Hotels, showrooms and office lobbies need something that greets visitors, shows advertising, checks people in by code or card, and leads them to a room when the desk is busy. They want a wheeled reception robot with two screens and a face that turns to whoever is speaking. It works indoors among the public, on stone, carpet and ramps. It must notice stairs and glass doors, and staff must be able to stop it by hand.

It is a middle-priced product: cost matters, but so does a clean look from every side. The maker cuts, bends, welds and machines metal and assembles in house. Trade suppliers offer castings, extrusions, stampings, printed parts, mouldings, formed sheet, springs, electronics and finishing.

| Need | Target or limit |
|---|---|
| Volume | 150 a year |
| Mass | 55 kg at most |
| Height, width | 1,650 mm, 560 mm at most |
| Turning | on the spot in a 900 mm passage |
| Speed on the level | 0.8 m/s or more |
| Floors | ramps of 1:12, sills of 10 mm |
| Emergency stop | within 0.5 m on the level; holds on the ramp |
| Supply | 25.6 V battery, 115 W on average |
| Running time | 8 h, moving half of it |
| Recharge | within 8 h, unattended, at the site's dock: two contacts 56 mm apart, 56 mm above the floor |
| Advertising picture | upright, 24 inch or more |
| Touch picture | 14 inch or more, between 900 and 1,300 mm above the floor |
| Face | turns 55° each way, within 1.5 s |
| Push at 1.15 m height, any side | 100 N without falling over |
| Visitor leaning on a screen | 150 N without damage |

## Design

## What the lobby asks of a tall, narrow robot

The screens and the face set the height, and the width limit sets the stance. Two load cases follow: a push high up, and the screens' weight hanging in front. I estimate 58.6 kg, or 575 N, and size for that.

- **Ramp of 1:12:** 48 N of slope, 11 N of rolling drag and 18 N to accelerate at 0.3 m/s² make 77 N.
- **Sill of 10 mm:** the hardest moment for the drive, worked out below.
- **Push of 100 N at 1.15 m:** 115 N m about the floor.

## Standing on six wheels

| Layout | Result inside this base | Verdict |
|---|---|---|
| Two driven wheels and one castor | a triangle 322 wide and 290 mm long leaves its centre 95 mm from the nearest edge | tips too easily |
| Two driven wheels amid four castors | castor swivels 127 mm out to each side | chosen |

The driven wheels turn the robot on the spot. The screen's lower corner sweeps the largest circle, √(198.5² + 273²) = 337.5 mm in radius, so it needs 675 mm.

Six wheels on a rigid plate would leave a tyre hanging on an uneven floor. Each driven wheel therefore has its own trailing arm and spring. The spring gives 137 N × 112/157 = 98 N at the tyre, and the motor and arm add their weight, for about 129 N. The wheel can drop 10 mm and rise 14 mm.

The arms pivot ahead of the wheels and 101 mm up, on a lever of 157 mm. Driving forward thus adds 101/157 = 0.64 of the thrust to the tyres' load. This matters at a sill. A 50 mm castor needs √(25² − 15²)/15 = 1.33 times its load to climb 10 mm. The front pair carries about 198 N, and the thrust takes roughly half its own size off them, so F = 1.33 × (198 − 0.5F) = 158 N. The tyres then carry 258 + 0.64 × 158 = 359 N and need a friction of 0.44. With the pivots behind the wheels at most 157 N would be left on the tyres, and they would spin. Once the front castors are over, the driven wheels climb by their own grip, which has to be √(82.5² − 72.5²)/72.5 = 0.54.

## Wheel motors and brakes

| Duty | Needed at each wheel | Available |
|---|---|---|
| Ramp, accelerating | 77 N × 0.0825 m / 2 = 3.2 N m | 4 N m rated |
| Sill, front castors climbing | 158 N × 0.0825 m / 2 = 6.5 N m | 10 N m peak |
| Sill, driven wheels climbing | 129 N × 157/(157 − 39) × 0.039 m = 6.7 N m | 10 N m peak |
| Holding on the ramp | 48 N × 0.0825 m / 2 = 2.0 N m | 4 N m brake |

Bought 165 mm hub motors fit without a gearbox; at 116 rpm they give 1.0 m/s. Their spring-applied brakes close when the stop loop opens. They pull 8 N m / 0.0825 m = 97 N, which stops the robot and its spinning wheels from 1 m/s in 0.31 m.

## Balancing the screens

The 27 inch monitor, 5.5 kg, hangs about 230 mm ahead of the axle. The 8.3 kg battery goes behind the axle, with a 150 × 100 × 40 mm steel block (4.7 kg) under it. The block costs mass, but it sits low and brings the centre of gravity close to the axle.

The base plate is 6 mm aluminium and weighs 2.1 kg; in steel it would weigh 6.2 kg. If half the robot, 288 N, stands on one castor, at most 70 mm from the nearest post, an 80 mm wide strip of the plate bears 288 × 70 / 480 = 42 MPa, and it yields at about 190 MPa.

## A tower that carries, covers that don't

| Structure | Judgement |
|---|---|
| Load-bearing plastic shells | cut through for screens, arms and hatch; would creep under the screens |
| Bolted aluminium profile | about as heavy per metre as thin steel tube, with a bracket at every joint |
| Welded steel tower | chosen: four 25 × 1.2 mm tubes between 4 mm plates |

A 100 N push gives each post 330 N along its length and 25 N across its lowest free 373 mm. That is 3 + 6 = 9 MPa, so stiffness and weldability decide, not strength.

Both monitors hang on two 5 mm aluminium spines. These reach through the front cover, hook over guide screws on the tower and are shimmed to suit the weld. One bent sheet each side sets both leans, 5° for the advertisement and 25° for touch.

## Turning the face without twisting off its cables

A motor on the neck's axis would block the cables. A NEMA 17 stepper stands beside it and drives a hollow shaft through a 16:48 toothed belt, leaving an 18 mm bore. Reaching 60°/s in 0.2 s takes about 0.03 kg m² × 5.2 rad/s² = 0.16 N m, against 0.8 N m rated. Two 6905 bearings stand 63 mm apart. A 100 N push at mid-head puts 100 × 197/63 = 313 N on the upper one, which is light duty for it. The range is 65° each way, with hardened pins as stops at 70°.

## Making 150 a year

| Pieces | Material | Process, and what it asks |
|---|---|---|
| Base, torso and screen covers, skirt | ABS, 3 mm | vacuum forming: one cheap tool side, draft, trimmed openings; torso front and back share a tool |
| Head shells, visor, pod, arms, yoke | ABS | injection moulding: needed for bosses, tongues and windows; even walls and draft |
| Ear rings and caps, pod faceplate, dock block, carrier, skid | PA12 | powder printing: no tool, undercuts allowed |
| Bezels, band plate | acrylic | laser cut flat |
| Tower | S235 | sawn tube, laser-cut plate and turned arm sockets; powder coated |
| Base plate, deck, battery and board trays, spines | 5052-H32 | laser cut, bent where needed |
| Trailing arms, neck housing and shaft, chassis posts | 6061-T6 | milled, turned or sawn |
| Pivot shaft | 42CrMo4 | turned, ground, flats milled |

Motors, castors, monitors, computers, bearings, belt, sensors and battery are bought.

## Seeing edges and glass

A lidar looks out through a slot between base and cover at about 272 mm. A depth camera under the slot's roof watches the floor ahead, and the head camera sees table tops. A radar looks for glass. Eight drop sensors look outward under the skirt, and four sonars cover the back and rear quarters.

## Cables

The hub motors' leads leave at the shafts' inner ends and rise in free loops, so the suspension can move. Power and data climb inside the tower. The head's leads twist freely along the neck bore. The stop button cuts the wheel drives and the pan motor, and leaves the computers on.

On the dock the power board has both computers shut down, then switches them and both screens off. That takes 57 W off the 93 W that the robot draws standing. It wakes them when the battery is full or the robot is taken off the dock.

## Building it, and getting back in

The plate comes first, then the swing axle built on the bench, deck, tower, base cover, neck, front torso cover, arms, both screens as one unit, boards and head. The battery and rear covers go on last. For a battery change, four screws and one plug free the rear base shell, which slides off backward; the battery follows once its strap and two plugs are off. A hatch in the back opens on the computers.

## Check against the brief

| Target | Verdict |
|---|---|
| 150 a year, middle price | processes suit the volume; not costed, and the moulds are the main risk: both must be priced before release |
| 55 kg | **missed**: about 58.6 kg; brakes, battery and counterweight are the cause; a 24 inch monitor saves perhaps 1 kg; the other 2.6 kg, and whatever the skids, longer base, contact edge and any larger wheels or battery add, must come off the 4.7 kg counterweight. That leaves them about 2 kg, which a new sum of weight and balance has to confirm |
| 1,650 × 560 mm | met: 1,487 high, 508 wide |
| 900 mm passage | met: 675 mm; the longer base, 0.386 m behind the centre of gravity, will need about 780 mm, to be worked out again with its corners and contact edge |
| 0.8 m/s | met: 1.0 m/s |
| Ramp 1:12 | met: 3.2 of 4 N m; going forward it needs a friction of 77/(258 + 0.64 × 77) = 0.25; in reverse the thrust unloads the tyres, and it needs 77/(258 − 0.64 × 77) = 0.37 |
| Sill 10 mm | **missed** at a friction of 0.5: forward only, and the driven wheels need 0.54; it takes tyres with more grip or wheels of about 190 mm, and then a test |
| Stop in 0.5 m, hold on ramp | met: 0.31 m where friction is 0.5 or more, which leaves the brakes 0.19 s to close; 2.0 of 4 N m |
| 25.6 V, 115 W, 8 h | to be tested: 0.9 × 1,024 Wh / 115 W = 8.0 h, no margin for an ageing pack, so the load must fall or the pack grow; 6.8 h if it never stands still |
| Recharge in 8 h at the dock | contacts met: 56 mm apart and 56 mm up; time met if the dock gives 7 A and reaches 14 mm under the base's edge, both still to be asked of the buyer: with screens and computers asleep, 7 A − 36 W / 29 V leaves 5.8 A for the pack, and 40 Ah / 5.8 A = 6.9 h; awake, they would leave it 3.8 A, for over 10 h |
| Pictures | met: 27 and 15.6 inch; touch from 1,017 to 1,194 mm, with the code and card readers below it |
| Face | met: 65°; 55° in about 1.1 s; finding the speaker with its four microphones is to be tested |
| 100 N push | **missed** on every side: with its castors swivelled inward it tips back on to its skid at about 575 × 0.15/1.15 = 75 N, and at 55 kg goes over the skid at about 540 × (0.23 − 0.04 for tilting)/1.15 = 89 N; forward it goes over its anti-tip wheel at about 575 × (0.17 − 0.04)/1.15 = 65 N; sideways, the worst, it goes over at about 575 × 0.112/1.15 = 56 N |
| 150 N on a screen | **missed** for a push straight back on the touch screen's upper edge: the robot tips on to its skid at about 575 N × 0.15 m / 1.21 m = 71 N, and goes over the skid before 575 × 0.23/1.21 = 109 N; at 55 kg the base and its rear skid must reach 150 × 1.21/540 = 0.336 m behind the centre of gravity, plus about 0.05 m for tilting, and still fit the dock; lower screen, and the touch screen's glass and mounts, to be tested |
| Stairs and glass | to be tested |

The push is the weakest point. Meeting it sideways at 55 kg needs castor swivels 115/540 + 0.015 = 0.228 m out and a round base about 660 mm wide, beyond the width limit. Low fixed skids need no room to swivel: in front, at both sides and across the corners, the lines joining their feet must pass 115/540 = 0.213 m from the centre of gravity. With that some 0.5 m up and 15 mm under the skids, tilting takes about 0.05 m more; 2 × 0.263 = 0.526 m is still within the width limit. They must stand clear of the drop sensors' beams, and their clearance over sills and ramp edges has to be tested. Independent arms keep both tyres on the floor, but also resist roll less than coupled ones would; what that takes off the sideways 56 N has to be worked out with the skids. There is no bumper: a collision is felt only as a jolt or in the motor current. A contact edge round the base and the lower screen's foot must open the stop loop. While lidar, cameras or sonars find anything within 1 m in its way, the controller holds every part of the robot to 0.2 m/s. A leg close beside it can stand between their beams, so it never turns faster than 0.2/0.3375 = 0.59 rad/s, whatever they find: turning alone then swings the screen's corners at 0.2 m/s at most, and half a turn takes 5.3 s. From 0.2 m/s the brakes stop it in 0.31 m × 0.2² = 12 mm on the level and, with 48 N of slope against their 97 N, in 12 × 97/49 = 24 mm down the ramp, and 2 mm more for every 10 ms that they take to close; the edge must give more than that.

Open points, none of them settled in the model that follows:

- **Hold up its release:** skids, longer base, contact edge, weight, roll, grip on sills, battery margin, the dock's current and shape, cost
- **To be tested before release:** stairs and glass, sill, running time, both screens, finding the speaker, the skids' clearance

design.py (build123d, millimetres) builds the pieces and their assembly, and ends with product, the parts list, where each made piece names the folder of its shop programs. Its other words: bodies: what moves as one, the first standing still; joins: how the copies of a body hold; joints: a tree, each at 0 in the pose drawn; stops: copies that meet at the end of a range; couples: gears, screws, belts and cables; rolls: how it runs on the floor; springs: their two ends; cables: drawn only; order: each copy with the way it comes from, and how far; show: about six seconds of the product at work; along: threaded on before the wire is fixed; yearly: how many are made in a year; spec: the ratings, loads, sizes and flows of such a product; drives: what moves each axis. Part 1 of 4:

FILE: design.py
"""Two-screen reception robot: a differential drive on two sprung trailing arms, a welded tower under formed covers, and a head that pans."""

import functools
import math
from bisect import bisect
from itertools import accumulate

from build123d import *


UP = (Align.CENTER, Align.CENTER, Align.MIN)
DOWN = (Align.CENTER, Align.CENTER, Align.MAX)
SIDES = (-1, 1)
CLEAR = {2.2: 2.7, 3: 3.4, 4: 4.5, 5: 5.5, 6: 6.6}  # clearance holes
PILOT = {2.2: 1.7, 2.9: 2.3}  # pilot holes of thread-forming screws
CLINCH = {4: (5.4, 7.9, 2), 6: (8.7, 11, 4)}  # self-clinching nuts: hole, body, height
SUNK = {4: 9, 6: 13.5}  # countersinks for ISO 10642
INSERT_HOLE = {3: 3.8, 4: 4.8}  # the knurls of heat-set inserts melt into these
CHASSIS_T = 6  # base plate and deck: their threads engage one diameter or more
PLATE = 4  # frame plates, arm backs and head frame
SHEET = 2  # bent brackets
WALL = 3  # plastic covers
CORNER_R = WALL / 2  # inside corners of the mouldings
DRAFT = 1.1  # of formed and moulded covers
GROMMET_HOLE, GROMMET_BORE = 30, 24  # an HDMI plug passes
SMALL_GROMMET, SMALL_BORE = 20, 16  # JST XH and VH plugs pass


def pairs(x, *ys):
    """Places left and right of the middle."""
    return [(side * x, y) for y in ys for side in SIDES]


def grid(dx, dy, x=0, y=0):
    """The corners of a rectangle about x, y."""
    return [(x + u * dx / 2, y + v * dy / 2) for u in SIDES for v in SIDES]


def polar(r, angle):
    return r * math.cos(math.radians(angle)), r * math.sin(math.radians(angle))


def tan(angle):
    return math.tan(math.radians(angle))


# ---- Chassis
PLATE_R, PLATE_Z = 229, 73
FLOOR_Z = PLATE_Z + CHASSIS_T
DECK_R, DECK_Z, DECK_FRONT, DECK_BACK = 220, 222, -206, 190
DECK_TOP = DECK_Z + CHASSIS_T
POST_D, POST_L = 16, DECK_Z - FLOOR_Z
POSTS = pairs(92, -100) + pairs(117, 30) + pairs(108, 176)
CABLE_WINDOW = (90, 96)  # through deck and frame foot
WHEEL_D, WHEEL_W, WHEEL_X = 165, 46, 161
AXLE_Y, AXLE_Z = -25, WHEEL_D / 2  # the axle lies under the centre of gravity
SHAFT_D, SHAFT_FLAT, SHAFT_BORE, SHAFT_PAST = 16, 7, 10, 3  # hub motor shaft: its flat from the axis, the bore for its leads, its reach past the arm
LEAD_X, LEAD_NOTCH = 79, (60, 26)  # the motors' leads rise here, in free loops
WASHER_D, WASHER_T = 15, 1  # ISO 7093, M5
# Each trailing arm turns on its own two bushes on a fixed shaft, against its own spring: each wheel follows the floor by itself.
# The shaft lies high before them, so that driving forward loads the tyres by 0.64 of their thrust
PIVOT_Y, PIVOT_Z, SWING_X, SWING_W = -182, 101, 117, 28
SWING_L, SWING_DROP = AXLE_Y - PIVOT_Y, PIVOT_Z - AXLE_Z
SWING_TOP = 16  # the arm's top above the pivot, and the radius of its eye
DROOP, BUMP = 3.6, 5.2  # degrees: 10 and 14 mm at the wheels
PIVOT_D, PIVOT_PLAY = 12, 0.2  # the shaft, and each arm's end play on it
PIVOT_SCREW, PIVOT_FLAT, FLAT_L = (4, 5), 5, 8  # a set screw in each post holds the shaft by a flat, so far from the axis
BUSH_D, BUSH_L, BUSH_FLANGE_D, BUSH_FLANGE_T = 14, 12, 20, 1  # flanged plain bush, in an H7 seat
THRUST_D, THRUST_T, THRUST_X = 18, 1, SWING_X + SWING_W / 2 + BUSH_FLANGE_T  # DIN 988 ring between the outer bush and its circlip
PIVOT_GROOVE, PIVOT_CLIP_T, PIVOT_CLIP_X, PIVOT_END = (11.5, 1.1), 1, THRUST_X + THRUST_T, 2  # DIN 471, 12 x 1, and the shaft's end beyond it
PIVOT_FIT, PIVOT_L = PIVOT_D - 0.05, 2 * (PIVOT_CLIP_X + PIVOT_CLIP_T + PIVOT_END)
PIVOT_POST = (15, 20)
PIVOT_POST_X = SWING_X - SWING_W / 2 - BUSH_FLANGE_T - PIVOT_PLAY - PIVOT_POST[0] / 2
PIVOT_POSTS = pairs(PIVOT_POST_X, PIVOT_Y)
TONGUE_HALF, CAP_T, CLAMP_Y, CLAMP_GAP = 22, 10, 14, 0.5  # each cap squeezes its shaft's flat across this gap
TONGUE_END = CLAMP_GAP - SHAFT_FLAT - SWING_DROP
RING_D, RING_T = 26, 6  # droop rings
BUFFER_D, BUFFER_H, BUFFER_STUD, BUFFER_POST = 20, 30, 10, 60  # bump stops, on standoffs under the deck
BUFFERS = pairs(SWING_X, AXLE_Y)
SPRING_D, SPRING_WIRE, SPRING_COILS, SPRING_FREE, SPRING_L = 22, 2.5, 11, 88, 60  # 137 N each: at rest the tyres carry 260 N
SPRING_Y, SEAT_D, SEAT_DEPTH, SEAT_BORE = -70, SPRING_D + 1, 3, 14
SPRING_Z, SPRINGS = PIVOT_Z + SWING_TOP - SEAT_DEPTH, pairs(SWING_X, SPRING_Y)
ROD_D, ROD_L, ROD_BORE, ROD_PAST = 8, 140, 8.5, 8  # M8 rods in the base plate; each stands above its free spring, so that its nut draws the spring down
ROD_NUT, ROD_NUT_H, LOCK_NUT_H = 13, 6.8, 9.2
SPRING_CAP_D, SPRING_CAP_T, SPRING_PILOT_D, SPRING_PILOT_L = 24, 3, SPRING_D - 2 * SPRING_WIRE - 0.4, 5
CASTORS = pairs(127, -142, 142)  # as far out as they can swivel within the skirt
CASTOR_D, CASTOR_W, CASTOR_TRAIL, CASTOR_HOLES = 50, 20, 15, (48, 38)
CASTOR_T = 2.5  # their plates
TIP_D, TIP_W, TIP_Y, TIP_LIFT, TIP_HOLES = 64, 21, -196, 5, (48, 40)  # anti-tip wheel: the rear castors stay down under the brakes, so it lands only after a blow
WEIGHT, WEIGHT_R, WEIGHT_Y = (150, 100, 40), 10, 135  # under the battery, it balances the screens
WEIGHT_SCREWS, WEIGHT_THREAD = grid(110, 60, 0, WEIGHT_Y), 16
SKID_W, SKID_FRONT, SKID_BACK, SKID_LIFT, SKID_SOLE, SKID_RAMP = 20, 135, 208, 6, 18, 20  # it lands when the robot is pushed over backward
SKID_TOP, SKID_SCREWS, SKID_GRIP, SKID_THREAD = PLATE_Z - WEIGHT[2], [(0, 150), (0, 175)], 6, 12
# The drop sensors look outward under the skirt: whichever way the robot meets an edge, one sees it 40 mm of travel or more before a castor does
DROP_R, DROP_ANGLES, DROP_TILT = 209, (-108, -72, -166, -14, 108, 72, 150, 30), 25
DROP_EAR, DROP_H, DROP_HOLE, DROP_BORE = 13, 12, 13, 11  # a JST XH3 plug passes the bushes
BATTERY, BATTERY_TRAY_T, BATTERY_TRAY_BEND = (180, 200, 130), 4, 5  # the tray's floor lies above the skirt's rim
BATTERY_Z = FLOOR_Z + BATTERY_TRAY_T
HANDLE_W, HANDLE_L, HANDLE_OUT = 10, 90, 28  # the battery's handle
TRAY_SCREWS, STRAP_SCREWS = pairs(40, -20), pairs(25, BATTERY[1] + 16)
STRAP_W, STRAP_END = 68, BATTERY[1] + 23
BATTERY_PAD, PAD_Y, PAD_SQUEEZE = (60, 20, 6), BATTERY[1] - 16, 2  # sponge under the strap's lip, which holds the battery down
STRAP_H = BATTERY[2] + BATTERY_PAD[2] - PAD_SQUEEZE
DRIVER_Y, DRIVER_HOLES = -125, (140, 60)
CONTACTOR_AT, SENSE_FUSE_AT, UNIT_EAR = (-35, -60), (38, -62), 24
FUSE_AT, CONTROL_FUSE_AT, SHELL_SOCKET_AT = (152, 108), (152, 82), (-152, 95)  # beside the battery, where a hand reaches them from behind
EARTH_AT = (1.5, -70)  # ties the chassis to the battery's minus
POWER_BOARD, POWER_HOLES, POWER_Z = (130, 120), (120, 110), 155
STANDOFF_D, STANDOFF_L = 4.2, 8  # clinched into the trays
DOCK_X, DOCK_Z, DOCK_FACE, DOCK_WALL = 28, 56, 226, 10  # charging contacts
DOCK_SCREWS, DOCK_EAR_Z, DOCK_CABLES = pairs(12, 196), PLATE_Z - 4.5, pairs(107, 84)
CONTACT_D, CONTACT_L, CONTACT_STEM = 18, 14, 25
NUT_H, LOCK_T = 5.2, 1.6  # M6 nut and spring washer
LIDAR_D, LIDAR_Y, LIDAR_H, LIDAR_HOLES = 64, -172, 52, (76, 40)  # it scans at 272, midway between the base's top and the screen's edge
FLOOR_CAMERA, FLOOR_CAMERA_Y, FLOOR_CAMERA_HOLE = (60, 22, 18), -232, 14  # under the slot's roof, behind the screen
FLOOR_CAMERA_SCREWS = pairs(22, 0)
RADAR, RADAR_Y = (36, 14, 22), -192  # under the deck, it looks forward through the base shell and finds glass

# ---- Round covers
SKIRT_R, SKIRT_Z, SKIRT_TOP, SKIRT_HOLE_R = 235.5, 30, FLOOR_Z + WALL, 218
BASE_R, BASE_TOP = 254, 261  # the base tapers by its draft
SCOOP_R, SCOOP_FLAT, SCOOP_AT = 37.5, 48, (-252, 268.5)
SLOT_TOP, SLOT_WALL_R, SLOT_WALL_Y = 301, 300, 164  # the scanner slot's back wall is an arc about this y
COVER_R, COVER_TOP = 252, 353
FRAME_WINDOW, COVER_WINDOW = (220, 190), (246, 190)  # in the base shells, and in the cover, which is lowered over the frame
COVER_SCREWS_FRONT, COVER_SCREWS_REAR = pairs(140, -65), pairs(140, 100)
LEDGE_D, LEDGE_NECK_D, LEDGE_NECK_L = 25, 16, WALL + 0.3  # the cover's standoffs: the base shells slide between their ledges and the cover
SPACER_L = BASE_TOP - DECK_TOP
FRONT_TABS, REAR_BRACKETS = (-38, -142), (20, 55, 125, 160)  # angles from +x; the battery slides out between the rear ones
TAB_T, TAB_END, TAB_SCREW_R, LUG = 3, 250, 243.5, (16, 36, 20)  # the front shell is screwed from below
BRACKET_R, BRACKET_W, BRACKET_HOLE_Y, BRACKET_Z = 223, 28, 7, 100
SONARS, SONAR_Z, SONAR_D = (35, 70, 110, 145), 195, 18.5
SOCKET_ANGLE, SOCKET_Z, SOCKET_D = 100, 130, 16  # charge socket, beside the battery's handle
STRIP_R, STRIP_H, STRIP_ARC, STRIP_Z = 248.7, 22, 170, 341
SEAM = 0.5  # half the gap between front and rear shells

# ---- Frame
TUBE, TUBE_WALL, FRAME_X, FRAME_Y = 25, 1.2, 85, 70
FOOT_TOP, TOP_Z = DECK_TOP + PLATE, 1106
FRAME_TOP = TOP_Z + PLATE
FRAME_PLATE = (208, 178)
FRAME_SCREWS = pairs(50, -70, 70) + pairs(85, 0)
RAIL_H, RAIL_HOLE_X, SHELL_RAILS, TRAY_RAILS = 30, 55, (615, 1040), (660, 1000)
RAIL_Y, TRAY_Y = FRAME_Y + TUBE / 2 + PLATE, -FRAME_Y + TUBE / 2 + PLATE  # their free faces
CHEEK_X = FRAME_X + TUBE / 2 + PLATE
GUIDE_Y, HOOK_W, HOOK_DROP = 35, 9, 7  # the spines hook over the heads of M5 cap screws
CHEEK_H, CHEEKS, CHEEK_HOLES = 70, (640, 930), [(GUIDE_Y, -22), (GUIDE_Y, 22)]
STUD_Y, STUDS, STUD_D, STUD_L = -28, (1000, 1065), 20, 81  # the arms' pillars
CUP_D, CUP_L, CUP_PILOT_D, CUP_PILOT_L, CUP_BORE, CUP_DEPTH, CUP_VENT = 30, 18, 26, 10, STUD_D + 0.2, 24, 12  # their sockets
GROOVE_D, GROOVE_W, GROOVE_AT = 17, 6.4, 16  # for the sockets' set screws, from the pillar's end
SPINE_T, SPINE_BEND, SHIM_T = 5, 7.5, 1  # shims of 0.5 to 1.5 are chosen to suit the welded frame
SPINE_X = CHEEK_X + SHIM_T
TRAY_T, TRAY_W, TRAY_LOW, TRAY_HIGH = 1.5, 140, 645, 1015
COMPUTER_Z, COMPUTER_HOLES = 728, (100, 100)
ANDROID_Z, ANDROID_HOLES = 861, (105, 70)
NECK_BOARD, NECK_BOARD_HOLES, NECK_BOARD_Z = (110, 60), (100, 50), 963
CABLE_WAYS = (803, 917)  # heights at which the screens' cables pass tray and front shell

# ---- Torso: z, half width, half depth, fullness
TORSO_ROWS = [(368, 252.5, 252.5, 2), (416, 228, 228, 2), (465, 209, 208, 2), (514, 196, 192, 2.05), (620, 178, 168, 2.2),
              (800, 166, 150, 2.5), (950, 170, 143, 2.9), (1050, 174, 129, 3), (1130, 173, 100, 3)]
TORSO_LOW, TORSO_TOP, TORSO_LEAN = COVER_TOP + 0.7, TORSO_ROWS[-1][0], 0.025
SHELL_STANDOFF = 30
PANEL_Y = RAIL_Y + SHELL_STANDOFF + WALL  # the flat, sunk panel in front and back
PANEL, PANEL_Z = (180, 470), 830
HATCH, HATCH_Z, HATCH_WINDOW, HATCH_SCREWS = (160, 250), 840, (116, 220), (140, 210)
FANS, FAN_PITCH = pairs(33, 668), 50
SPEAKERS, SPEAKER_PITCH = pairs(38, 730), 53
STOP_AT, BUTTONS = (0, 1000), pairs(54, 1000)  # seen from behind, the power button is on the left and the brake release on the right
SEAM_STRIP_W, SEAM_STRIP_T, SEAM_STRIP_Z, GLUE = 30, 4, (372, 1120), 0.1
SEAM_SCREW_Y, SEAM_SCREW_ROWS = 8, (6, 12)
GRILLE_HOLE, GRILLE_PITCH = 5, 8
YOKE_ROWS = [(TORSO_TOP + 1, 173, 100, 3), (1145, 168, 94, 2.9), (1158, 155, 87, 2.8), (1170, 131, 80, 2.6), (1180, 100, 74, 2.3), (1187, 71, 70, 2)]
COLLAR_R, COLLAR_TOP = 68, 1212
LIP_IN, LIP_T, LIP_L = 3.9, 2, 6  # the yoke's lip, inside the torso shells

# ---- Arms: y, z, tilt of the section, its reach from the robot's middle, half thickness
ARM_X, ARM_MIDDLE = CHEEK_X + CUP_L - CUP_DEPTH + STUD_L, 168  # the flat back; the ovals' middle lies behind it, for draft
ARM_ROWS = [(-5, 1157, 0, 178, 4), (-5, 1155, 0, 186, 11), (-5, 1152, 0, 193, 21), (-5, 1147, 0, 202, 32), (-5, 1139, 0, 217, 44), (-5, 1129, 0, 227, 51),
            (-5, 1112, 0, 229, 54), (-5, 1070, 0, 230, 54), (-5, 1020, 0, 231, 50), (-9, 985, 15, 230, 48), (-22, 957, 38, 228, 46),
            (-48, 939, 62, 226, 41), (-87, 931, 82, 225, 34), (-130, 928, 90, 225, 30), (-168, 927, 90, 225, 29),
            (-186, 927, 90, 220, 25), (-195, 927, 90, 208, 18), (-199, 927, 90, 190, 10), (-200, 927, 90, 178, 5)]
THUMB_AT, THUMB = (-140, 960), (48, 32, 27)
ARM_BOSSES, ARM_STANDOFF = [(-22, 1118), (10, 985), (-70, 935), (-165, 927)], 30  # short bosses on standoffs

# ---- Screens: both housings start at the knee between them; x across, y up the glass, z out of it
KNEE = (0, -241, 931.5)
LOWER_LEAN, CHEST_LEAN = 5, 25
LOWER = Plane(KNEE, (1, 0, 0), (0, *polar(1, 180 - LOWER_LEAN)))
CHEST = Plane(Vector(KNEE) + Vector(0, 0.2, 0.8), (1, 0, 0), (0, *polar(1, 180 - CHEST_LEAN)))
HOUSING_W, HOUSING_D, LOWER_L, CHEST_L = 397, 34, 652, 309
HOUSING_SIDE, LOWER_FLOOR, CHEST_FLOOR = 2.85, WALL - HOUSING_D, 3.1 - HOUSING_D  # formed sides thin more than floors
BEZEL_W, BEZEL_T, BEZEL_R, RIM = 390, 3, 10, 3.7  # a bezel's thickness counts its tape
TAPE_W, TAPE_T = 8, 1  # foam tape lets bezels and band plate grow and shrink on what carries them
LOWER_FRAME, CHEST_FRAME = (370, 628), (372, 214)
BAND_TOP = 78
CARRIER, CARRIER_R, CARRIER_MID = (334, 54), 8, 40
LOWER_LIT, LOWER_MID = (345, 601), -LOWER_L / 2
CHEST_LIT, CHEST_MID = (346, 196), 191  # a 15.6 inch panel shows 344.2 x 193.6
LOWER_VESA = grid(100, 100, 0, LOWER_MID)  # VESA 100, M4
CHEST_VESA = grid(75, 75, 0, CHEST_MID - 58)  # VESA 75, M4
LOWER_CABLE_Y, CHEST_CABLE_Y = -125, 38
READER_X, READER_Y, READER_WINDOW, READER_EAR = 126, 33, (20, 11), 14
BAND_PILLARS = pairs(158, 22, 58) + pairs(62, 40)

# ---- Neck
BEARING = (25, 42, 9)  # 6905
NECK_TOP, NECK_D, NECK_FLANGE_D, NECK_FLANGE_T, NECK_SPIGOT_D, NECK_LIP_D = 1184, 58, 80, 6, 48, 38
LOW_BEARING_Z, HIGH_BEARING_Z = FRAME_TOP + 2, NECK_TOP - BEARING[2]
NECK_SCREWS = [polar(34.5, a) for a in (45, 135, 225, 315)]
YOKE_SCREWS = [polar(25, a) for a in (45, 135, 225, 315)]
HEAD_SCREWS = [polar(23, a) for a in (45, 135, 225, 315)]
NECK_BORE, SHAFT_END, SHOULDER_D, TABLE_D, TABLE_T = 18, 1083, 30, 64, 8
PAN, PAN_STOP, PIN_R, PIN_HOLE = 65, 70, 26, 4.98
DOWEL_D, DOWEL_L, DOWEL_C = 5, 16, 0.8  # ISO 8734
STOP_RING_D, STOP_RING_T = 68, 8
STOP_PINS = [polar(PIN_R, 90 + side * (PAN_STOP + math.degrees(2 * math.asin(DOWEL_D / 2 / PIN_R)))) for side in SIDES]
BELT_PITCH, BELT_W, BELT_TEETH, MOTOR_TEETH, NECK_TEETH = 3, 9, 80, 16, 48
MOTOR_X, MOTOR_HOLES, MOTOR_L = 70.34, 31, 48  # the belt's centre distance; NEMA 17 face
PULLEY_Z, PULLEY_HUB, PULLEY_FLANGE, PULLEY_FACE = 1104, 7, 1.2, 10.3
TOP_CABLE = (30, -58)
HALL_Z, HALL_SCREW, HALL_CABLE, HALL_HOLE = 1198, (0, -39), (0, -58), 12

# ---- Head, about the middle of its seam: y, half width, half height, fullness, height of the middle
HEAD_Z, HEAD_FLOOR, FLANK_X = 1314, -100, 130
HEAD_ROWS = [(-109, 96, 78, 2.8, 0), (-105, 106, 85, 2.8, -0.5), (-98, 114.5, 91, 2.75, -1), (-90, 121, 96, 2.7, -1.5), (-78, 127, 100.5, 2.65, -2),
             (-55, 132.5, 106, 2.6, -2.5), (-12, 135, 109, 2.6, -2.5), (30, 132, 106.5, 2.6, -2.5), (62, 120, 97, 2.55, -2.5), (86, 99, 80, 2.5, -2.5),
             (103, 70, 57, 2.4, -2.5), (113, 36, 29, 2.2, -2.5), (116, 8, 7, 2, -2.5)]
FLANK_DRAFT = 0.7
LAP_IN, LAP_T, LAP_H, LAP_PLAY, LAP_FRONT = 1.6, 1.3, 3, 0.2, -85  # the tongue behind the seam
VISOR, VISOR_FRONT, VISOR_BACK, VISOR_CROWN = (111, 81, 2.8), -114, -93, 480
WINDOW_LEAN, WINDOW_FLARE = 3.5, 0.8  # the visor's window widens toward the seam, so that the mould's halves shut at an angle
EYES, EYE_FRONT, EYE_D, PUPIL_D, EYE_L = pairs(51, 13), -118, 63, 47, 5
BARREL_SHIFT, EYE_GROOVE = 1.5, (66, 1)  # the barrels stand toward the middle; the groove round each ring
EYE_FLANGE, PUPIL_SEAT, EYE_BOARD_D, EYE_SEAT, EYE_SCREWS = 2, 2.5, 80, -99, [(0, -36), (0, 36)]
MIC_Z, MICS, MIC_SCREW_X, MIC_SEAT = -57, (-52.5, -17.5, 17.5, 52.5), 35, -97
FACE_Y, FACE_SCREWS, HEAD_FRAME_BEND = -74, pairs(15, -36, 58), 7.5
EAR_Y, EAR_D, EAR_T, EAR_HUB_D, EAR_BORE, EAR_HUB_L, EAR_CAP_D, EAR_CROWN = -12, 92, 3, 33, 26, 8, 84, 4
EAR_SCREWS, EAR_FLOOR, EAR_PLATE_D, EAR_PLATE_T = grid(34, 34), 2, 60, 3
PRY_NOTCH = (8, 10, 1.5)  # under the cap's lower edge
POD_HALF, POD_FRONT, POD_BACK, POD_TOP, POD_FRONT_R, POD_CROWN, POD_EDGE_R = 79, -82, 42, 173, 300, 246, 3
POD_SCREWS, POD_SEAT, POD_CABLE = pairs(55, -28) + [(0, 24)], 140, (0, -12)
FACEPLATE_HALF, FACEPLATE_TOP, FACEPLATE_LOW, FACEPLATE_T = 68.5, (168, 159), (110, 103.5), 2  # heights in the middle and at the ends
FACEPLATE_BULGE, FACEPLATE_PROUD = 2, 1.5
LENS_Z, LENS_PITCH, LENS_D, LENS_RING_D, DISH_W = 134, 38, 14, 18, 20
CAMERA_Y, CAMERA_EAR, CAMERA_SEAT, LENS_L = -60, 57, LENS_Z + 10, 5  # the lenses stand close behind the faceplate, for their wide view

# ---- Keyed sockets on the boards, in each board's own coordinates
POWER_SOCKETS = {**{name: (x, 52) for name, x in (("release", -41), ("button", -30), ("stop", -19), ("pan", -8), ("screens", 7.5), ("torso", 31))},
                 **{name: (-58, y) for name, y in (("left brake", 42), ("data", 29), ("sonars", 10), ("infrared", -8), ("drop 4", -21))},
                 **{name: (57, y) for name, y in (("right brake", 42), ("supply", 29), ("charger", 12), ("dock", -8), ("battery", -22), ("drop 5", -35))},
                 **{name: (x, -53) for name, x in (("drop 2", -47), ("drop 0", -35), ("coil", -23), ("radar", -4), ("can", 16), ("drop 1", 35), ("drop 3", 47))},
                 "drop 6": (-47, -44), "drop 7": (47, -44)}
NECK_SOCKETS = {"supply": (-36, -21), "fan 0": (-18, -23), "fan 1": (-6, -23), "data": (34, -23), "stepper": (-34, 23), "pan": (-5, 23), "hall": (8, 23), "eye 0": (22, 23), "eye 1": (34, 23)}
BOARD_T = 1.6


# ---- Helpers for the sculpted covers
def smooth(rows, count, sizes=3):
    """Rows at even steps, on curves that pass through the given ones and never overshoot them."""
    steps = [math.dist(a[:sizes], b[:sizes]) for a, b in zip(rows, rows[1:])]
    run = [0, *accumulate(steps)]
    rates = [[(v - u) / h for u, v in zip(a, b)] for a, b, h in zip(rows, rows[1:], steps)]
    slopes = [rates[0], *([2 * p * q / (p + q) if p * q > 0 else 0 for p, q in zip(a, b)] for a, b in zip(rates, rates[1:])), rates[-1]]
    out = []
    for i in range(count):
        s = run[-1] * i / (count - 1)
        k = min(bisect(run, s), len(steps)) - 1
        h, t = steps[k], (s - run[k]) / steps[k]
        out.append([(1 + 2 * t) * (1 - t) ** 2 * a + t * (1 - t) ** 2 * h * p + t * t * (3 - 2 * t) * b + t * t * (t - 1) * h * q
                    for a, b, p, q in zip(rows[k], rows[k + 1], slopes[k], slopes[k + 1])])
    return out


def on_oval(n, turn):
    """A point of the unit oval of fullness n: 2 is a circle, 3 is full."""
    c, s = math.cos(turn), math.sin(turn)
    r = (abs(c) ** n + abs(s) ** n) ** (-1 / n)
    return r * c, r * s


def oval(a, b, n, count=24):
    points = [(a * u, b * v, 0) for u, v in (on_oval(n, math.pi / 2 + 2 * math.pi * k / count) for k in range(count))]
    return Face(Wire([Edge.make_spline(points, periodic=True, parameters=list(range(count + 1)))]))


def facing(at, way, x=None):
    """A place whose z axis points the given way."""
    return Plane(at, x, way).location if x else Plane(at, z_dir=way).location


def grille(x, y):
    """A round field of 37 holes."""
    spots = [(GRILLE_PITCH * (i + j / 2), GRILLE_PITCH * j * math.sqrt(0.75)) for i in range(-3, 4) for j in range(-3, 4) if abs(i + j) <= 3]
    return [(x + u, y + v) for u, v in spots]


# ---- Skirt, base shells and base cover: vacuum formed, built about the robot's axis at the floor
def tub(radius, rim, bottom, edge, wall=0, past=0):
    """A drafted round tub, open at the height rim. With wall: the room inside it; past lengthens it beyond the rim."""
    way = math.copysign(1, bottom - rim)
    depth = abs(bottom - rim) - wall
    with BuildPart() as body:
        with BuildSketch(Plane.XZ) as half:
            Polygon((0, rim - way * past), (radius - wall + past * tan(DRAFT), rim - way * past),
                    (radius - wall - depth * tan(DRAFT), rim + way * depth), (0, rim + way * depth), align=None)
            fillet(half.vertices().sort_by(Axis.X)[2], edge - wall)
        revolve(axis=Axis.Z)
    return body.part


def skirt_body(wall=0, past=0):
    return tub(SKIRT_R, SKIRT_Z, SKIRT_TOP, 4, wall, past)


def bracket_holes():
    return [tuple((Rot(0, 0, a) * Pos(BRACKET_R, side * BRACKET_HOLE_Y)).position)[:2] for a in FRONT_TABS + REAR_BRACKETS for side in SIDES]


DOCK_HOLES = [(-DOCK_X, CONTACT_D + 2), (DOCK_X, CONTACT_D + 2), (0, 12)]  # two contacts and the infrared receiver: x, diameter


def skirt_opening():
    """Round, with a notch for the tongue of the battery's tray."""
    with BuildSketch() as opening:
        Circle(SKIRT_HOLE_R)
        with Locations((0, STRAP_END + 2)):
            RectangleRounded(STRAP_W + 6, 40, 6, align=(Align.CENTER, Align.MAX))
    return opening.sketch


def make_skirt():
    with BuildPart() as skirt:
        add(skirt_body())
        add(skirt_body(WALL, 5), mode=Mode.SUBTRACT)
        extrude(skirt_opening(), 2 * SKIRT_TOP, mode=Mode.SUBTRACT)
        with Locations(*[(x, y, SKIRT_TOP) for x, y in bracket_holes()]):
            Hole(CLEAR[4] / 2, 2 * WALL)
        for x, d in DOCK_HOLES:
            with Locations(facing((x, SKIRT_R, DOCK_Z), (0, 1, 0))):
                Hole(d / 2, 12)
    return skirt.part


def base_body(wall=0, past=0):
    with BuildPart() as body:
        add(tub(BASE_R, SKIRT_TOP, BASE_TOP, 5, wall, past))
        with BuildSketch(Plane.XY.offset(SCOOP_AT[1])):  # the scoop under the scanner
            with Locations((0, SCOOP_AT[0])):
                SlotCenterToCenter(SCOOP_FLAT, 2 * (SCOOP_R + wall))
            split(bisect_by=Plane.XZ.offset(-SCOOP_AT[0]), keep=Keep.TOP)
        revolve(axis=Axis((0, *SCOOP_AT), (1, 0, 0)), mode=Mode.SUBTRACT)
    return body.part


def on_base(angle, z):
    """A place on the outside of the base's wall, facing out."""
    return Rot(0, 0, angle) * Pos(BASE_R - (z - SKIRT_TOP) * tan(DRAFT), 0, z) * Rot(0, 90 - DRAFT, 0)


def base_half(side):
    with BuildPart() as half:
        add(base_body())
        add(base_body(WALL, 5), mode=Mode.SUBTRACT)
        split(bisect_by=Plane((0, side * SEAM, 0), z_dir=(0, side, 0)))
    return half.part


LIDAR_SLOT, LEDGE_SLOT, LEDGE_MOUTH, PAST_SEAM = LIDAR_D + 3, LEDGE_NECK_D + 1, (24, 12), 4


def ledge_slot(x, y):
    """A slot from the seam to a cover standoff, with a flared mouth."""
    way, r = math.copysign(1, y), LEDGE_SLOT / 2
    flank = [(LEDGE_MOUTH[0] / 2, -way * PAST_SEAM), (r, way * LEDGE_MOUTH[1]), (r, y)]
    with BuildLine() as slot:
        Polyline(*[(x + u, v) for u, v in flank])
        ThreePointArc((x + r, y), (x, y + way * r), (x - r, y))
        Polyline(*[(x - u, v) for u, v in flank[::-1]])
    return slot.wire()


def ledge_slots(spots):
    with BuildSketch() as slots:
        for x, y in spots:
            make_face(ledge_slot(x, y).close().edges())
    return slots.sketch


def make_front_base_shell():
    """With its two screws out, it slides off forward on its slots."""
    with BuildPart() as shell:
        add(base_half(-1))
        with BuildSketch(Plane.XY.offset(BASE_TOP)) as window:
            RectangleRounded(*FRAME_WINDOW, 10)
            SlotCenterToCenter(-2 * LIDAR_Y, LIDAR_SLOT, rotation=90)
            fillet(window.vertices().filter_by(lambda v: abs(v.X) < LIDAR_SLOT and abs(v.Y) < FRAME_WINDOW[1] / 2 + 1), 10)
            add(ledge_slots(COVER_SCREWS_FRONT))
        extrude(amount=-2 * WALL, mode=Mode.SUBTRACT)
    return shell.part


def make_shell_lug():
    """Solvent welded into the front base shell."""
    with BuildPart() as lug:
        with Locations((TAB_SCREW_R, 0, SKIRT_TOP + TAB_T)):
            Box(*LUG, align=UP)
            Cylinder(INSERT_HOLE[4] / 2, 10, align=UP, mode=Mode.SUBTRACT)
        add(tub(BASE_R, SKIRT_TOP, BASE_TOP, 5, WALL + GLUE / 2), mode=Mode.INTERSECT)
    return lug.part


def make_rear_base_shell():
    """With its four screws out, it stays on its slots, and slides off backward."""
    with BuildPart() as shell:
        add(base_half(1))
        with BuildSketch(Plane.XY.offset(BASE_TOP)):
            RectangleRounded(*FRAME_WINDOW, 10)
            add(ledge_slots(COVER_SCREWS_REAR))
        extrude(amount=-2 * WALL, mode=Mode.SUBTRACT)
        for place, d in rear_base_holes():
            with Locations(place):
                Cylinder(d / 2, 4 * WALL, mode=Mode.SUBTRACT)
    return shell.part


def rear_base_holes():
    return [*[(on_base(a, BRACKET_Z), CLEAR[4]) for a in REAR_BRACKETS], *[(on_base(a, SONAR_Z), SONAR_D) for a in SONARS], (on_base(SOCKET_ANGLE, SOCKET_Z), SOCKET_D + 0.2)]


def cover_body(wall=0, past=0):
    """A pan whose floor steps up in front, to be the back wall and the roof of the scanner slot."""
    low, high = BASE_TOP + wall, SLOT_TOP + wall
    with BuildPart() as body:
        add(tub(COVER_R, COVER_TOP, BASE_TOP, 5, wall, past))
        with BuildSketch(Plane.YZ) as slot:
            foot, head = (SLOT_WALL_Y - SLOT_WALL_R + wall + (SLOT_TOP - z) * tan(3) for z in (low - 1, high))
            Polygon((foot, low - 1), (head, high), (-400, high), (-400, low - 1), align=None)
            fillet(slot.vertices().sort_by(Axis.X)[2], 4 + wall)
        revolve(axis=Axis((0, SLOT_WALL_Y, 0), (0, 0, 1)), mode=Mode.SUBTRACT)
    return body.part


ROOF_SCREWS = [(x, FLOOR_CAMERA_Y + y) for x, y in FLOOR_CAMERA_SCREWS]
ROOF_HOLES = [(CLEAR[3], ROOF_SCREWS), (FLOOR_CAMERA_HOLE, [(0, FLOOR_CAMERA_Y)])]


def make_base_cover():
    with BuildPart() as cover:
        add(cover_body())
        add(cover_body(WALL, 5), mode=Mode.SUBTRACT)
        with BuildSketch(Plane.XY.offset(BASE_TOP)):
            RectangleRounded(*COVER_WINDOW, 10)
            with Locations(*COVER_SCREWS_FRONT, *COVER_SCREWS_REAR):
                Circle(CLEAR[5] / 2)
        extrude(amount=2 * WALL, mode=Mode.SUBTRACT)
        with BuildSketch(Plane.XY.offset(SLOT_TOP)):
            add(cut_holes(ROOF_HOLES))
        extrude(amount=WALL, mode=Mode.SUBTRACT)
    return cover.part


def make_rim_strip():
    """Glued into the cover's rim, it centres a torso shell."""
    with BuildPart() as strip:
        with BuildSketch(Plane.XZ):
            with Locations((STRIP_R, 0)):
                Rectangle(SHEET, STRIP_H, align=(Align.MAX, Align.MIN))
        revolve(axis=Axis.Z, revolution_arc=STRIP_ARC)
    return strip.part


# ---- Torso: front and back come off one tool; both are built as the front one stands
def on_torso(row, turn):
    """A point of the torso's outline. It leans in from the seam, for draft."""
    z, a, b, n = row
    u, v = on_oval(n, turn)
    return Vector(a * u - math.copysign(1, u) * TORSO_LEAN * b * v * (1 - v) ** 3, -b * v, z)


def torso_normal(before, row, after, turn):
    rise = on_torso(after, turn) - on_torso(before, turn) if before else Vector(0, 0, 1)
    return rise.cross(on_torso(row, turn + 0.001) - on_torso(row, turn - 0.001)).normalized()


def torso_section(before, row, after, wall, count=18):
    """Half a section of the torso, one wall's thickness inside the skin."""
    points = []
    for turn in (math.pi * k / count for k in range(count + 1)):
        normal = torso_normal(before, row, after, turn)
        level = Vector(normal.X, normal.Y, 0)
        points.append(on_torso(row, turn) - level * wall / level.length ** 2)
    return Face(Wire([Edge.make_spline(points, parameters=list(range(count + 1))), Edge.make_line(points[-1], points[0])]))


TORSO_SECTIONS = smooth(TORSO_ROWS, 20, 1)


def seam_places():
    """For the screws beside the seam: on the skin of the front shell's right flank, facing out."""
    places = []
    for k in SEAM_SCREW_ROWS:
        before, row, after = TORSO_SECTIONS[k - 1:k + 2]
        turn = SEAM_SCREW_Y / row[2]
        places.append(facing(on_torso(row, turn), torso_normal(before, row, after, turn)))
    return places


def mirrored(places, plane):
    """The places, and after them their images."""
    def image(v):
        return v - plane.z_dir * 2 * v.dot(plane.z_dir)

    return [*places, *[facing(image(place.position), image(Plane(place).z_dir)) for place in places]]


def panel_recess(wall):
    with BuildPart() as recess:
        with BuildSketch(Plane.XZ.offset(PANEL_Y - wall)):
            with Locations((0, PANEL_Z)):
                RectangleRounded(*(size + 2 * wall * tan(22.5) for size in PANEL), 30 + wall * tan(22.5))
        extrude(amount=110, taper=-45)
        fillet(recess.faces().sort_by(Axis.Y)[-1].edges(), 8 + wall)
    return recess.part


@functools.cache
def torso_body(wall=0, past=0):
    rows = [list(row) for row in TORSO_SECTIONS]
    rows[0][0] -= wall * tan(13)  # the crease above the rim
    sections = [torso_section(rows[k - 1] if k else None, row, rows[min(k + 1, len(rows) - 1)], wall) for k, row in enumerate(rows)]
    with BuildPart() as body:
        loft(sections)
        extrude(sections[0], rows[0][0] - TORSO_LOW + past, dir=(0, 0, -1))
        if past:
            extrude(sections[-1], past, dir=(0, 0, 1))
        add(panel_recess(wall), mode=Mode.SUBTRACT)
    return body.part


@functools.cache
def torso_half():
    with BuildPart() as half:
        add(torso_body())
        add(torso_body(WALL, 5), mode=Mode.SUBTRACT)
        split(bisect_by=Plane.XZ.offset(SEAM))
    return half.part


SHELL_SCREWS, SHELL_HOLE = pairs(RAIL_HOLE_X, *SHELL_RAILS), 5  # the play sets the seams
SPEAKER_SCREWS = [spot for at in SPEAKERS for spot in grid(SPEAKER_PITCH, SPEAKER_PITCH, *at)]
FAN_SCREWS = [spot for at in FANS for spot in grid(FAN_PITCH, FAN_PITCH, *at)]
FRONT_HOLES = [(SHELL_HOLE, SHELL_SCREWS), (CLEAR[3], SPEAKER_SCREWS), (GRILLE_HOLE, [spot for at in SPEAKERS for spot in grille(*at)]),
               (GROMMET_HOLE, [(0, z) for z in CABLE_WAYS])]
REAR_HOLES = [(SHELL_HOLE, SHELL_SCREWS), (5.2, FAN_SCREWS), (GRILLE_HOLE, [spot for at in FANS for spot in grille(*at)]),
              (6, grid(*HATCH_SCREWS, 0, HATCH_Z)), (22.3, [STOP_AT]), (19.2, BUTTONS)]
SPINE_SLOTS, SPINE_SLOT = pairs(SPINE_X + SPINE_T / 2, *(z + HOOK_DROP / 2 for z in CHEEKS)), (CHEEK_H + HOOK_DROP + 14, SPINE_T + 5)
STUD_HOLE = STUD_D + 3


def make_front_torso_shell():
    with BuildPart() as shell:
        add(torso_half())
        with BuildSketch(Plane.XZ):
            for d, spots in FRONT_HOLES:
                with Locations(*spots):
                    Circle(d / 2)
            with Locations(*SPINE_SLOTS):
                SlotOverall(*SPINE_SLOT, rotation=90)
        extrude(amount=200, mode=Mode.SUBTRACT)
        with BuildSketch(Plane.YZ):
            with Locations(*[(STUD_Y, z) for z in STUDS]):
                Circle(STUD_HOLE / 2)
        extrude(amount=200, both=True, mode=Mode.SUBTRACT)
    return shell.part


def make_rear_torso_shell():
    """With the hatch, the fans and the buttons."""
    with BuildPart() as shell:
        add(torso_half())
        with BuildSketch(Plane.XZ):
            for d, spots in REAR_HOLES:
                with Locations(*spots):
                    Circle(d / 2)
            with Locations((0, HATCH_Z)):
                RectangleRounded(*HATCH_WINDOW, 10)
        extrude(amount=200, mode=Mode.SUBTRACT)
        with Locations(*mirrored(seam_places(), Plane.YZ)):
            Cylinder(CLEAR[3] / 2, 4 * WALL, mode=Mode.SUBTRACT)
    return shell.part


def make_seam_strip():
    """Solvent welded into the front torso shell, it laps the rear one and takes its screws. It is drilled for either flank."""
    low, high = SEAM_STRIP_Z
    with BuildPart() as strip:
        with Locations((0, 0, low)):
            Box(BASE_R, SEAM_STRIP_W / 2, high - low, align=(Align.MIN, Align.MAX, Align.MIN))
        add(torso_body(WALL + GLUE), mode=Mode.INTERSECT)
        add(torso_body(WALL + GLUE + SEAM_STRIP_T), mode=Mode.SUBTRACT)
        with Locations(*seam_places()):
            Hole(INSERT_HOLE[3] / 2, 2 * (WALL + SEAM_STRIP_T))
        mirror(about=Plane.XZ)
    return strip.part


def make_service_hatch():
    with BuildPart() as hatch:
        with BuildSketch():
            RectangleRounded(*HATCH, 14)
            with Locations(*grid(*HATCH_SCREWS)):
                Circle(CLEAR[4] / 2, mode=Mode.SUBTRACT)
            with Locations((0, 65)):
                with GridLocations(0, 10, 1, 6):
                    SlotOverall(90, 4, mode=Mode.SUBTRACT)
        extrude(amount=WALL)
    return hatch.part


def drafted(d, height, way=1):
    """A boss or pin of diameter d at z = 0, that narrows along z; with way = -1 it widens."""
    with BuildPart() as boss:
        Cone(d / 2, d / 2 - way * height * tan(DRAFT), height, align=UP)
    return boss.part


def yoke_dome(wall=0):
    rows = smooth(YOKE_ROWS, 14)
    with BuildPart() as dome:
        loft([Plane.XY.offset(z - wall * k / (len(rows) - 1)) * oval(a - wall * 1.1, b - wall * (1.1 - 0.03 * k), n) for k, (z, a, b, n) in enumerate(rows)])
    return dome.part


YOKE_TOP, YOKE_RIM = NECK_TOP + WALL, YOKE_ROWS[0][0]


def yoke_lip(inset, top, way):
    """An upright oval within the yoke's rim, from the foot of its lip. It widens upward by its draft; with way = -1 it narrows."""
    _, a, b, n = YOKE_ROWS[0]
    with BuildPart() as lip:
        loft([Plane.XY.offset(z) * oval(a + grow, b + grow, n) for z in (YOKE_RIM - LIP_L, top) for grow in [way * (z - YOKE_RIM) * tan(DRAFT) - inset]])
    return lip.part


def make_shoulder_yoke():
    """Closes the torso, holds the upper neck bearing down under the stop ring, and carries the collar and the home sensor."""
    with BuildPart() as room:
        add(yoke_dome(WALL))
        fillet(room.faces().sort_by(Axis.Z)[-1].edges(), CORNER_R)
        with Locations((0, 0, YOKE_RIM)):
            Cylinder(BASE_R, 2 * LIP_L, align=DOWN)
        add(yoke_lip(LIP_IN + LIP_T, YOKE_TOP, -1), mode=Mode.INTERSECT)
    with BuildPart() as yoke:
        add(yoke_dome())
        add(yoke_lip(LIP_IN, YOKE_RIM, 1))
        add(room.part, mode=Mode.SUBTRACT)
        with Locations((0, YOKE_ROWS[0][2] + 0.1, YOKE_RIM)):  # a land for the gate
            Box(12, WALL, 2.3, align=(Align.CENTER, Align.MAX, Align.MIN))
        with Locations((0, 0, YOKE_TOP)):
            add(drafted(2 * COLLAR_R + 0.4, COLLAR_TOP - YOKE_TOP))
            add(drafted(2 * (COLLAR_R - 2.6), COLLAR_TOP - YOKE_TOP, -1), mode=Mode.SUBTRACT)
        fillet(yoke.edges().filter_by(GeomType.CIRCLE).filter_by_position(Axis.Z, YOKE_TOP - 0.1, YOKE_TOP + 0.1), CORNER_R)  # both sides of the collar's foot
        with Locations((*HALL_SCREW, YOKE_TOP)):  # the home sensor's boss
            add(drafted(7, HALL_Z - YOKE_TOP))
            Cone(PILOT[2.9] / 2 - 0.15, PILOT[2.9] / 2 + 0.05, HALL_Z - YOKE_TOP, align=UP, mode=Mode.SUBTRACT)
        with BuildSketch(Plane.XY.offset(NECK_TOP)):
            Circle(NECK_LIP_D / 2)
            with Locations(*YOKE_SCREWS):
                Circle(CLEAR[3] / 2)
            with Locations(HALL_CABLE):
                Circle(HALL_HOLE / 2)
        extrude(amount=WALL, mode=Mode.SUBTRACT)
    return yoke.part


# ---- Arms: fixed, moulded shells, each screwed to an aluminium back that carries it
@functools.cache
def arm_body(wall=0):
    rows, sections = smooth(ARM_ROWS, 32, 5), []
    for k, (y, z, tilt, reach, b) in enumerate(rows):
        before, after = rows[max(k - 1, 0)], rows[min(k + 1, len(rows) - 1)]
        along = Vector(0, after[0] - before[0], after[1] - before[1])
        flare = math.atan2((after[3] - before[3] + after[4] - before[4]) / 2, along.length)
        middle = Vector(ARM_MIDDLE, y, z) + along.normalized() * wall * math.sin(flare)
        inset = wall * math.cos(flare)
        sections.append(Plane(middle, (1, 0, 0), (0, *polar(1, 90 - tilt))) * oval(reach - ARM_MIDDLE - inset, b - inset, 3.2, 16))
    (y, z), (a, length, b) = THUMB_AT, (size - wall for size in THUMB)
    with BuildPart() as body:
        loft(sections)
        loft([Plane.YZ.offset(ARM_MIDDLE + a * u) * Pos(y, z) * oval(length * v, b * v, 2, 12) for u, v in (on_oval(2.6, math.radians(turn)) for turn in range(85, 0, -10))])
    return body.part


ARM_SEAM = ARM_X + PLATE


@functools.cache
def make_right_arm():
    with BuildPart() as boss:
        add(drafted(8, 30, -1))
        Cylinder(INSERT_HOLE[3] / 2, 7.5, align=UP, mode=Mode.SUBTRACT)
        Cone(1.85, 1.5, 30, align=UP, mode=Mode.SUBTRACT)
    with BuildPart() as room:
        add(arm_body(WALL))
        with Locations(*[facing((ARM_SEAM + ARM_STANDOFF, y, z), (1, 0, 0)) for y, z in ARM_BOSSES]):
            add(boss.part, mode=Mode.SUBTRACT)
    with BuildPart() as arm:
        add(arm_body())
        add(room.part, mode=Mode.SUBTRACT)
        split(bisect_by=Plane.YZ.offset(ARM_SEAM))
    return arm.part


def make_left_arm():
    with BuildPart() as arm:
        add(mirror(make_right_arm(), Plane.YZ, mode=Mode.PRIVATE))
    return arm.part


def make_arm_back():
    """Lies flat, with x along the robot's y and y for the height."""
    seam = Plane.YZ.offset(ARM_SEAM)
    outline = seam.location.inverse() * split(arm_body(), seam).faces().sort_by(Axis.X)[0]
    with BuildPart() as back:
        with BuildSketch():
            add(outline)
            with Locations(*[(STUD_Y, z) for z in STUDS]):
                Circle(CLEAR[6] / 2, mode=Mode.SUBTRACT)
            with Locations(*ARM_BOSSES):
                Circle(CLEAR[3] / 2, mode=Mode.SUBTRACT)
        extrude(amount=PLATE, dir=(0, 0, 1))
    return back.part

# ---- Screen housings and what closes them
def housing_body(length, wall=0, past=0):
    """A drafted tray from the knee at y = 0 to y = length; its wall at the knee is mitred."""
    way, deep = math.copysign(1, length), HOUSING_D - wall
    mitre = (CHEST_LEAN - LOWER_LEAN) / 2 + 1
    near, far, half = wall * math.hypot(1, tan(mitre)), abs(length) - wall, HOUSING_W / 2 - wall
    with BuildPart() as body:
        with BuildSketch(Plane.YZ):
            Polygon((way * (near - past * tan(mitre)), past), (way * (far + past * tan(2)), past), (way * (far - deep * tan(2)), -deep), (way * (near + deep * tan(mitre)), -deep), align=None)
        extrude(amount=HOUSING_W, both=True)
        with BuildSketch(Plane.XZ):
            Polygon(*pairs(half + past * tan(2), past), *pairs(half - deep * tan(2), -deep)[::-1], align=None)
        extrude(amount=2 * length, both=True, mode=Mode.INTERSECT)
        for end, radius in ((0, 7), (length, BEZEL_R + 3.5)):
            fillet([e for e in body.edges() if e.bounding_box().size.Z > 10 and abs(e.center().Y - end) < 15], radius - wall)
        fillet(body.faces().sort_by(Axis.Z)[0].edges(), 5 - wall)
    return body.part


READER_SCREWS = [(side * READER_X + ear, READER_Y) for side in SIDES for ear in (-READER_EAR, READER_EAR)]
LOWER_HOLES = [(CLEAR[4], LOWER_VESA), (GROMMET_HOLE, [(0, LOWER_CABLE_Y)])]
CHEST_HOLES = [(CLEAR[4], CHEST_VESA), (GROMMET_HOLE, [(0, CHEST_CABLE_Y)]), (CLEAR[3], BAND_PILLARS + READER_SCREWS)]


def housing(length, holes, floor):
    with BuildPart() as tray:
        add(housing_body(length))
        with Locations((0, 0, floor + HOUSING_D - HOUSING_SIDE)):
            add(housing_body(length, HOUSING_SIDE, 2), mode=Mode.SUBTRACT)
        with BuildSketch(Plane.XY.offset(-HOUSING_D)):
            for d, spots in holes:
                with Locations(*spots):
                    Circle(d / 2)
        extrude(amount=2 * WALL, mode=Mode.SUBTRACT)
    return tray.part


def make_lower_screen_housing():
    return housing(-LOWER_L, LOWER_HOLES, LOWER_FLOOR)


def make_chest_housing():
    return housing(CHEST_L, CHEST_HOLES, CHEST_FLOOR)


def bezel(low, high, lit, middle):
    with BuildPart() as frame:
        with BuildSketch():
            with Locations((0, (low + high) / 2)):
                RectangleRounded(BEZEL_W, high - low, BEZEL_R)
            with Locations((0, middle)):
                Rectangle(lit[0] + 0.6, lit[1] + 0.6, mode=Mode.SUBTRACT)
        extrude(amount=TAPE_T - BEZEL_T)
    return frame.part


def make_lower_bezel():
    return bezel(RIM - LOWER_L, -RIM - 0.3, LOWER_LIT, LOWER_MID)


def make_chest_bezel():
    return bezel(BAND_TOP, CHEST_L - RIM, CHEST_LIT, CHEST_MID)


def make_band_plate():
    with BuildPart() as plate:
        with BuildSketch() as outline:
            with Locations((0, RIM + 0.3)):
                Rectangle(BEZEL_W, BAND_TOP + 4 - RIM, align=(Align.CENTER, Align.MIN))
            fillet(outline.vertices().group_by(Axis.Y)[0], 4)
            with Locations((0, BAND_TOP - 0.3)):  # it follows the bezel's corners
                RectangleRounded(BEZEL_W + 0.6, 60, BEZEL_R + 0.3, align=(Align.CENTER, Align.MIN), mode=Mode.SUBTRACT)
            with Locations((READER_X, READER_Y)):
                RectangleRounded(READER_WINDOW[0] + 0.4, READER_WINDOW[1] + 0.4, 1.2, mode=Mode.SUBTRACT)
        extrude(amount=-BEZEL_T)
    return plate.part


def make_reader_window():
    with BuildPart() as window:
        with BuildSketch():
            RectangleRounded(*READER_WINDOW, 1)
        extrude(amount=-BEZEL_T)
    return window.part


def make_band_carrier():
    """Backs the band plate, on pillars on both sides of each reader."""
    with BuildPart() as carrier:
        with BuildSketch(Plane.XY.offset(-BEZEL_T - TAPE_T)):
            with Locations((0, CARRIER_MID)):
                RectangleRounded(*CARRIER, CARRIER_R)
                RectangleRounded(96, 34, CARRIER_R, mode=Mode.SUBTRACT)
        extrude(amount=-WALL)
        with Locations((READER_X, READER_Y, -BEZEL_T)):  # the reader window's seat
            Box(READER_WINDOW[0] - 0.4, READER_WINDOW[1] - 0.4, TAPE_T, align=DOWN)
            Box(READER_WINDOW[0] - 3, READER_WINDOW[1] - 3, TAPE_T + WALL, align=DOWN, mode=Mode.SUBTRACT)
        with Locations(*[(x, y, CHEST_FLOOR) for x, y in BAND_PILLARS]):
            Cylinder(4.5, -CHEST_FLOOR - BEZEL_T - TAPE_T, align=UP)
            Cylinder(PILOT[2.9] / 2, 9, align=UP, mode=Mode.SUBTRACT)
    return carrier.part


# ---- Head
@functools.cache
def head_body(way, wall=0):
    """The upper half with way = 1, the lower with -1. Its ovals have their middle a little beyond the seam, for draft."""
    shrink, sections = 1 - wall / HEAD_ROWS[-1][0], []
    for y, a, b, n, z in smooth(HEAD_ROWS, 26):
        crown = (b + way * z) * (1 - wall / 109)
        sections.append(Plane.XZ.offset(-y * shrink) * Pos(0, -way * 0.09 * crown) * oval(a * (1 - wall / 135), 1.09 * crown, n))
    with BuildPart() as body:
        loft(sections)
        with BuildSketch(Plane.XZ):  # flat flanks, and a flat floor
            top = HEAD_FLOOR + wall if way < 0 else 120
            Polygon(*pairs(FLANK_X - wall, 0), *pairs(FLANK_X - wall - abs(top) * tan(FLANK_DRAFT), top)[::-1], align=None)
        extrude(amount=150, both=True, mode=Mode.INTERSECT)
    return body.part


def ear_places(spots):
    return [facing((side * FLANK_X, EAR_Y + y, z), (side, 0, 0), (0, side, 0)) for side in SIDES for y, z in spots]


def visor_window(count=6):
    """The visor's oval, with edges that lean where they meet the seam."""
    a, b, n = VISOR
    quarter = [(a * u, b * v) for u, v in (on_oval(n, math.pi / 2 * k / count) for k in range(1, count + 1))]
    with BuildSketch() as window:
        with BuildLine():
            Spline((a + WINDOW_FLARE, 0), *quarter, tangents=[polar(1, 90 + WINDOW_LEAN), (-1, 0)])
            mirror(about=Plane.YZ)
            mirror(about=Plane.XZ)
        make_face()
    return window.sketch


def head_openings(reach=50):
    """For the visor and both ears; each is half in either shell."""
    with BuildPart() as openings:
        extrude(Plane.XZ.offset(88) * visor_window(), reach, dir=(0, -1, 0))
        with Locations(*[place * Pos(0, 0, -2 * WALL) for place in ear_places([(0, 0)])]):
            Cylinder(EAR_HUB_D / 2 + 0.2, reach, align=UP)
    return openings.part


HEAD_SEAM, TOWER_D, TOWER_WALL = 0.25, 11.4, 2.2


def seam_plug(wall, front):
    """The head's section at the seam, this far inside the skin and behind y = front, as high as the tongue."""
    with BuildPart() as plug:
        extrude(Pos(0, 0, -2 * HEAD_SEAM) * head_body(-1, wall).faces().sort_by(Axis.Z)[-1], LAP_H + 2 * HEAD_SEAM, dir=(0, 0, 1))
        split(bisect_by=Plane((0, front, 0), z_dir=(0, 1, 0)))
    return plug.part


def head_shell(way, drilled):
    """The lower shell's tongue stands in the upper one's rebate."""
    with BuildPart() as shell:
        add(head_body(way))
        add(head_body(way, WALL), mode=Mode.SUBTRACT)
        split(bisect_by=Plane((0, 0, way * HEAD_SEAM), z_dir=(0, 0, way)))
        if way > 0:
            add(seam_plug(LAP_IN - LAP_PLAY, LAP_FRONT - 1), mode=Mode.SUBTRACT)
        else:
            add(seam_plug(LAP_IN, LAP_FRONT) - seam_plug(LAP_IN + LAP_T, LAP_FRONT - 1))
        add(head_openings(), mode=Mode.SUBTRACT)
        if drilled:
            with Locations(*ear_places(EAR_SCREWS)):
                Hole(CLEAR[3] / 2, 2 * WALL)
    return shell.part


def make_lower_head_shell(drilled=True):
    with BuildPart() as shell:
        add(head_shell(-1, drilled))
        with Locations((0, 0, HEAD_FLOOR + WALL)):
            Hole(SHOULDER_D / 2 + 0.15, WALL)
            with Locations(*HEAD_SCREWS):
                Hole(CLEAR[4] / 2, WALL)
    return shell.part


def towers(wall):
    """The pod's bosses stand on these."""
    with BuildPart() as part:
        with Locations(*[facing((x, y, POD_SEAT - wall), (0, 0, -1)) for x, y in POD_SCREWS]):
            add(drafted(TOWER_D - 2 * wall, 50, -1))
    return part.part


def make_upper_head_shell(drilled=True):
    with BuildPart() as outside:
        add(towers(0))
        add(head_body(1, 1), mode=Mode.SUBTRACT)
    with BuildPart() as shell:
        add(head_shell(1, drilled))
        add(outside.part)
        add(towers(TOWER_WALL), mode=Mode.SUBTRACT)
        with Locations(*[(x, y, POD_SEAT) for x, y in POD_SCREWS]):
            Hole(CLEAR[3] / 2, WALL)
        with Locations((*POD_CABLE, 120)):
            Hole(9, 30)
    return shell.part


def visor_body(wall=0):
    """A shallow dome on an oval skirt, with a barrel round each eye."""
    a, b, n = VISOR
    outside, inside = [(36.5, 0), (38, 5), (41, 8), (44.5, 14)], [(33.7, WALL), (34.7, 6.5), (38, 10), (41, 15)]
    flank = [(r + (u - r) * wall / WALL, EYE_FRONT + y + (v - y) * wall / WALL) for (r, y), (u, v) in zip(outside, inside)]
    with BuildPart() as barrel:
        with BuildSketch():
            with BuildLine():
                Spline(*flank)
                Polyline(flank[-1], (flank[-1][0] + 0.2, VISOR_BACK), (0, VISOR_BACK), (0, flank[0][1]), flank[0])
            make_face()
        revolve(axis=Axis.Y)
    with BuildPart() as body:
        loft([Plane.XZ.offset(deep - VISOR_BACK) * oval(a - inset, b - inset, n) for deep in (0, 30) for inset in [0.3 + 0.85 * wall + deep * tan(DRAFT)]])
        with Locations(Pos(0, VISOR_FRONT + VISOR_CROWN, 0)):
            Sphere(VISOR_CROWN - wall, mode=Mode.INTERSECT)
        if wall == WALL:
            fillet(body.faces().filter_by(GeomType.SPHERE).edges(), CORNER_R)
        with Locations(*[(x - math.copysign(BARREL_SHIFT * (1 - wall / WALL), x), 0, z) for x, z in EYES]):
            add(barrel.part)
    return body.part
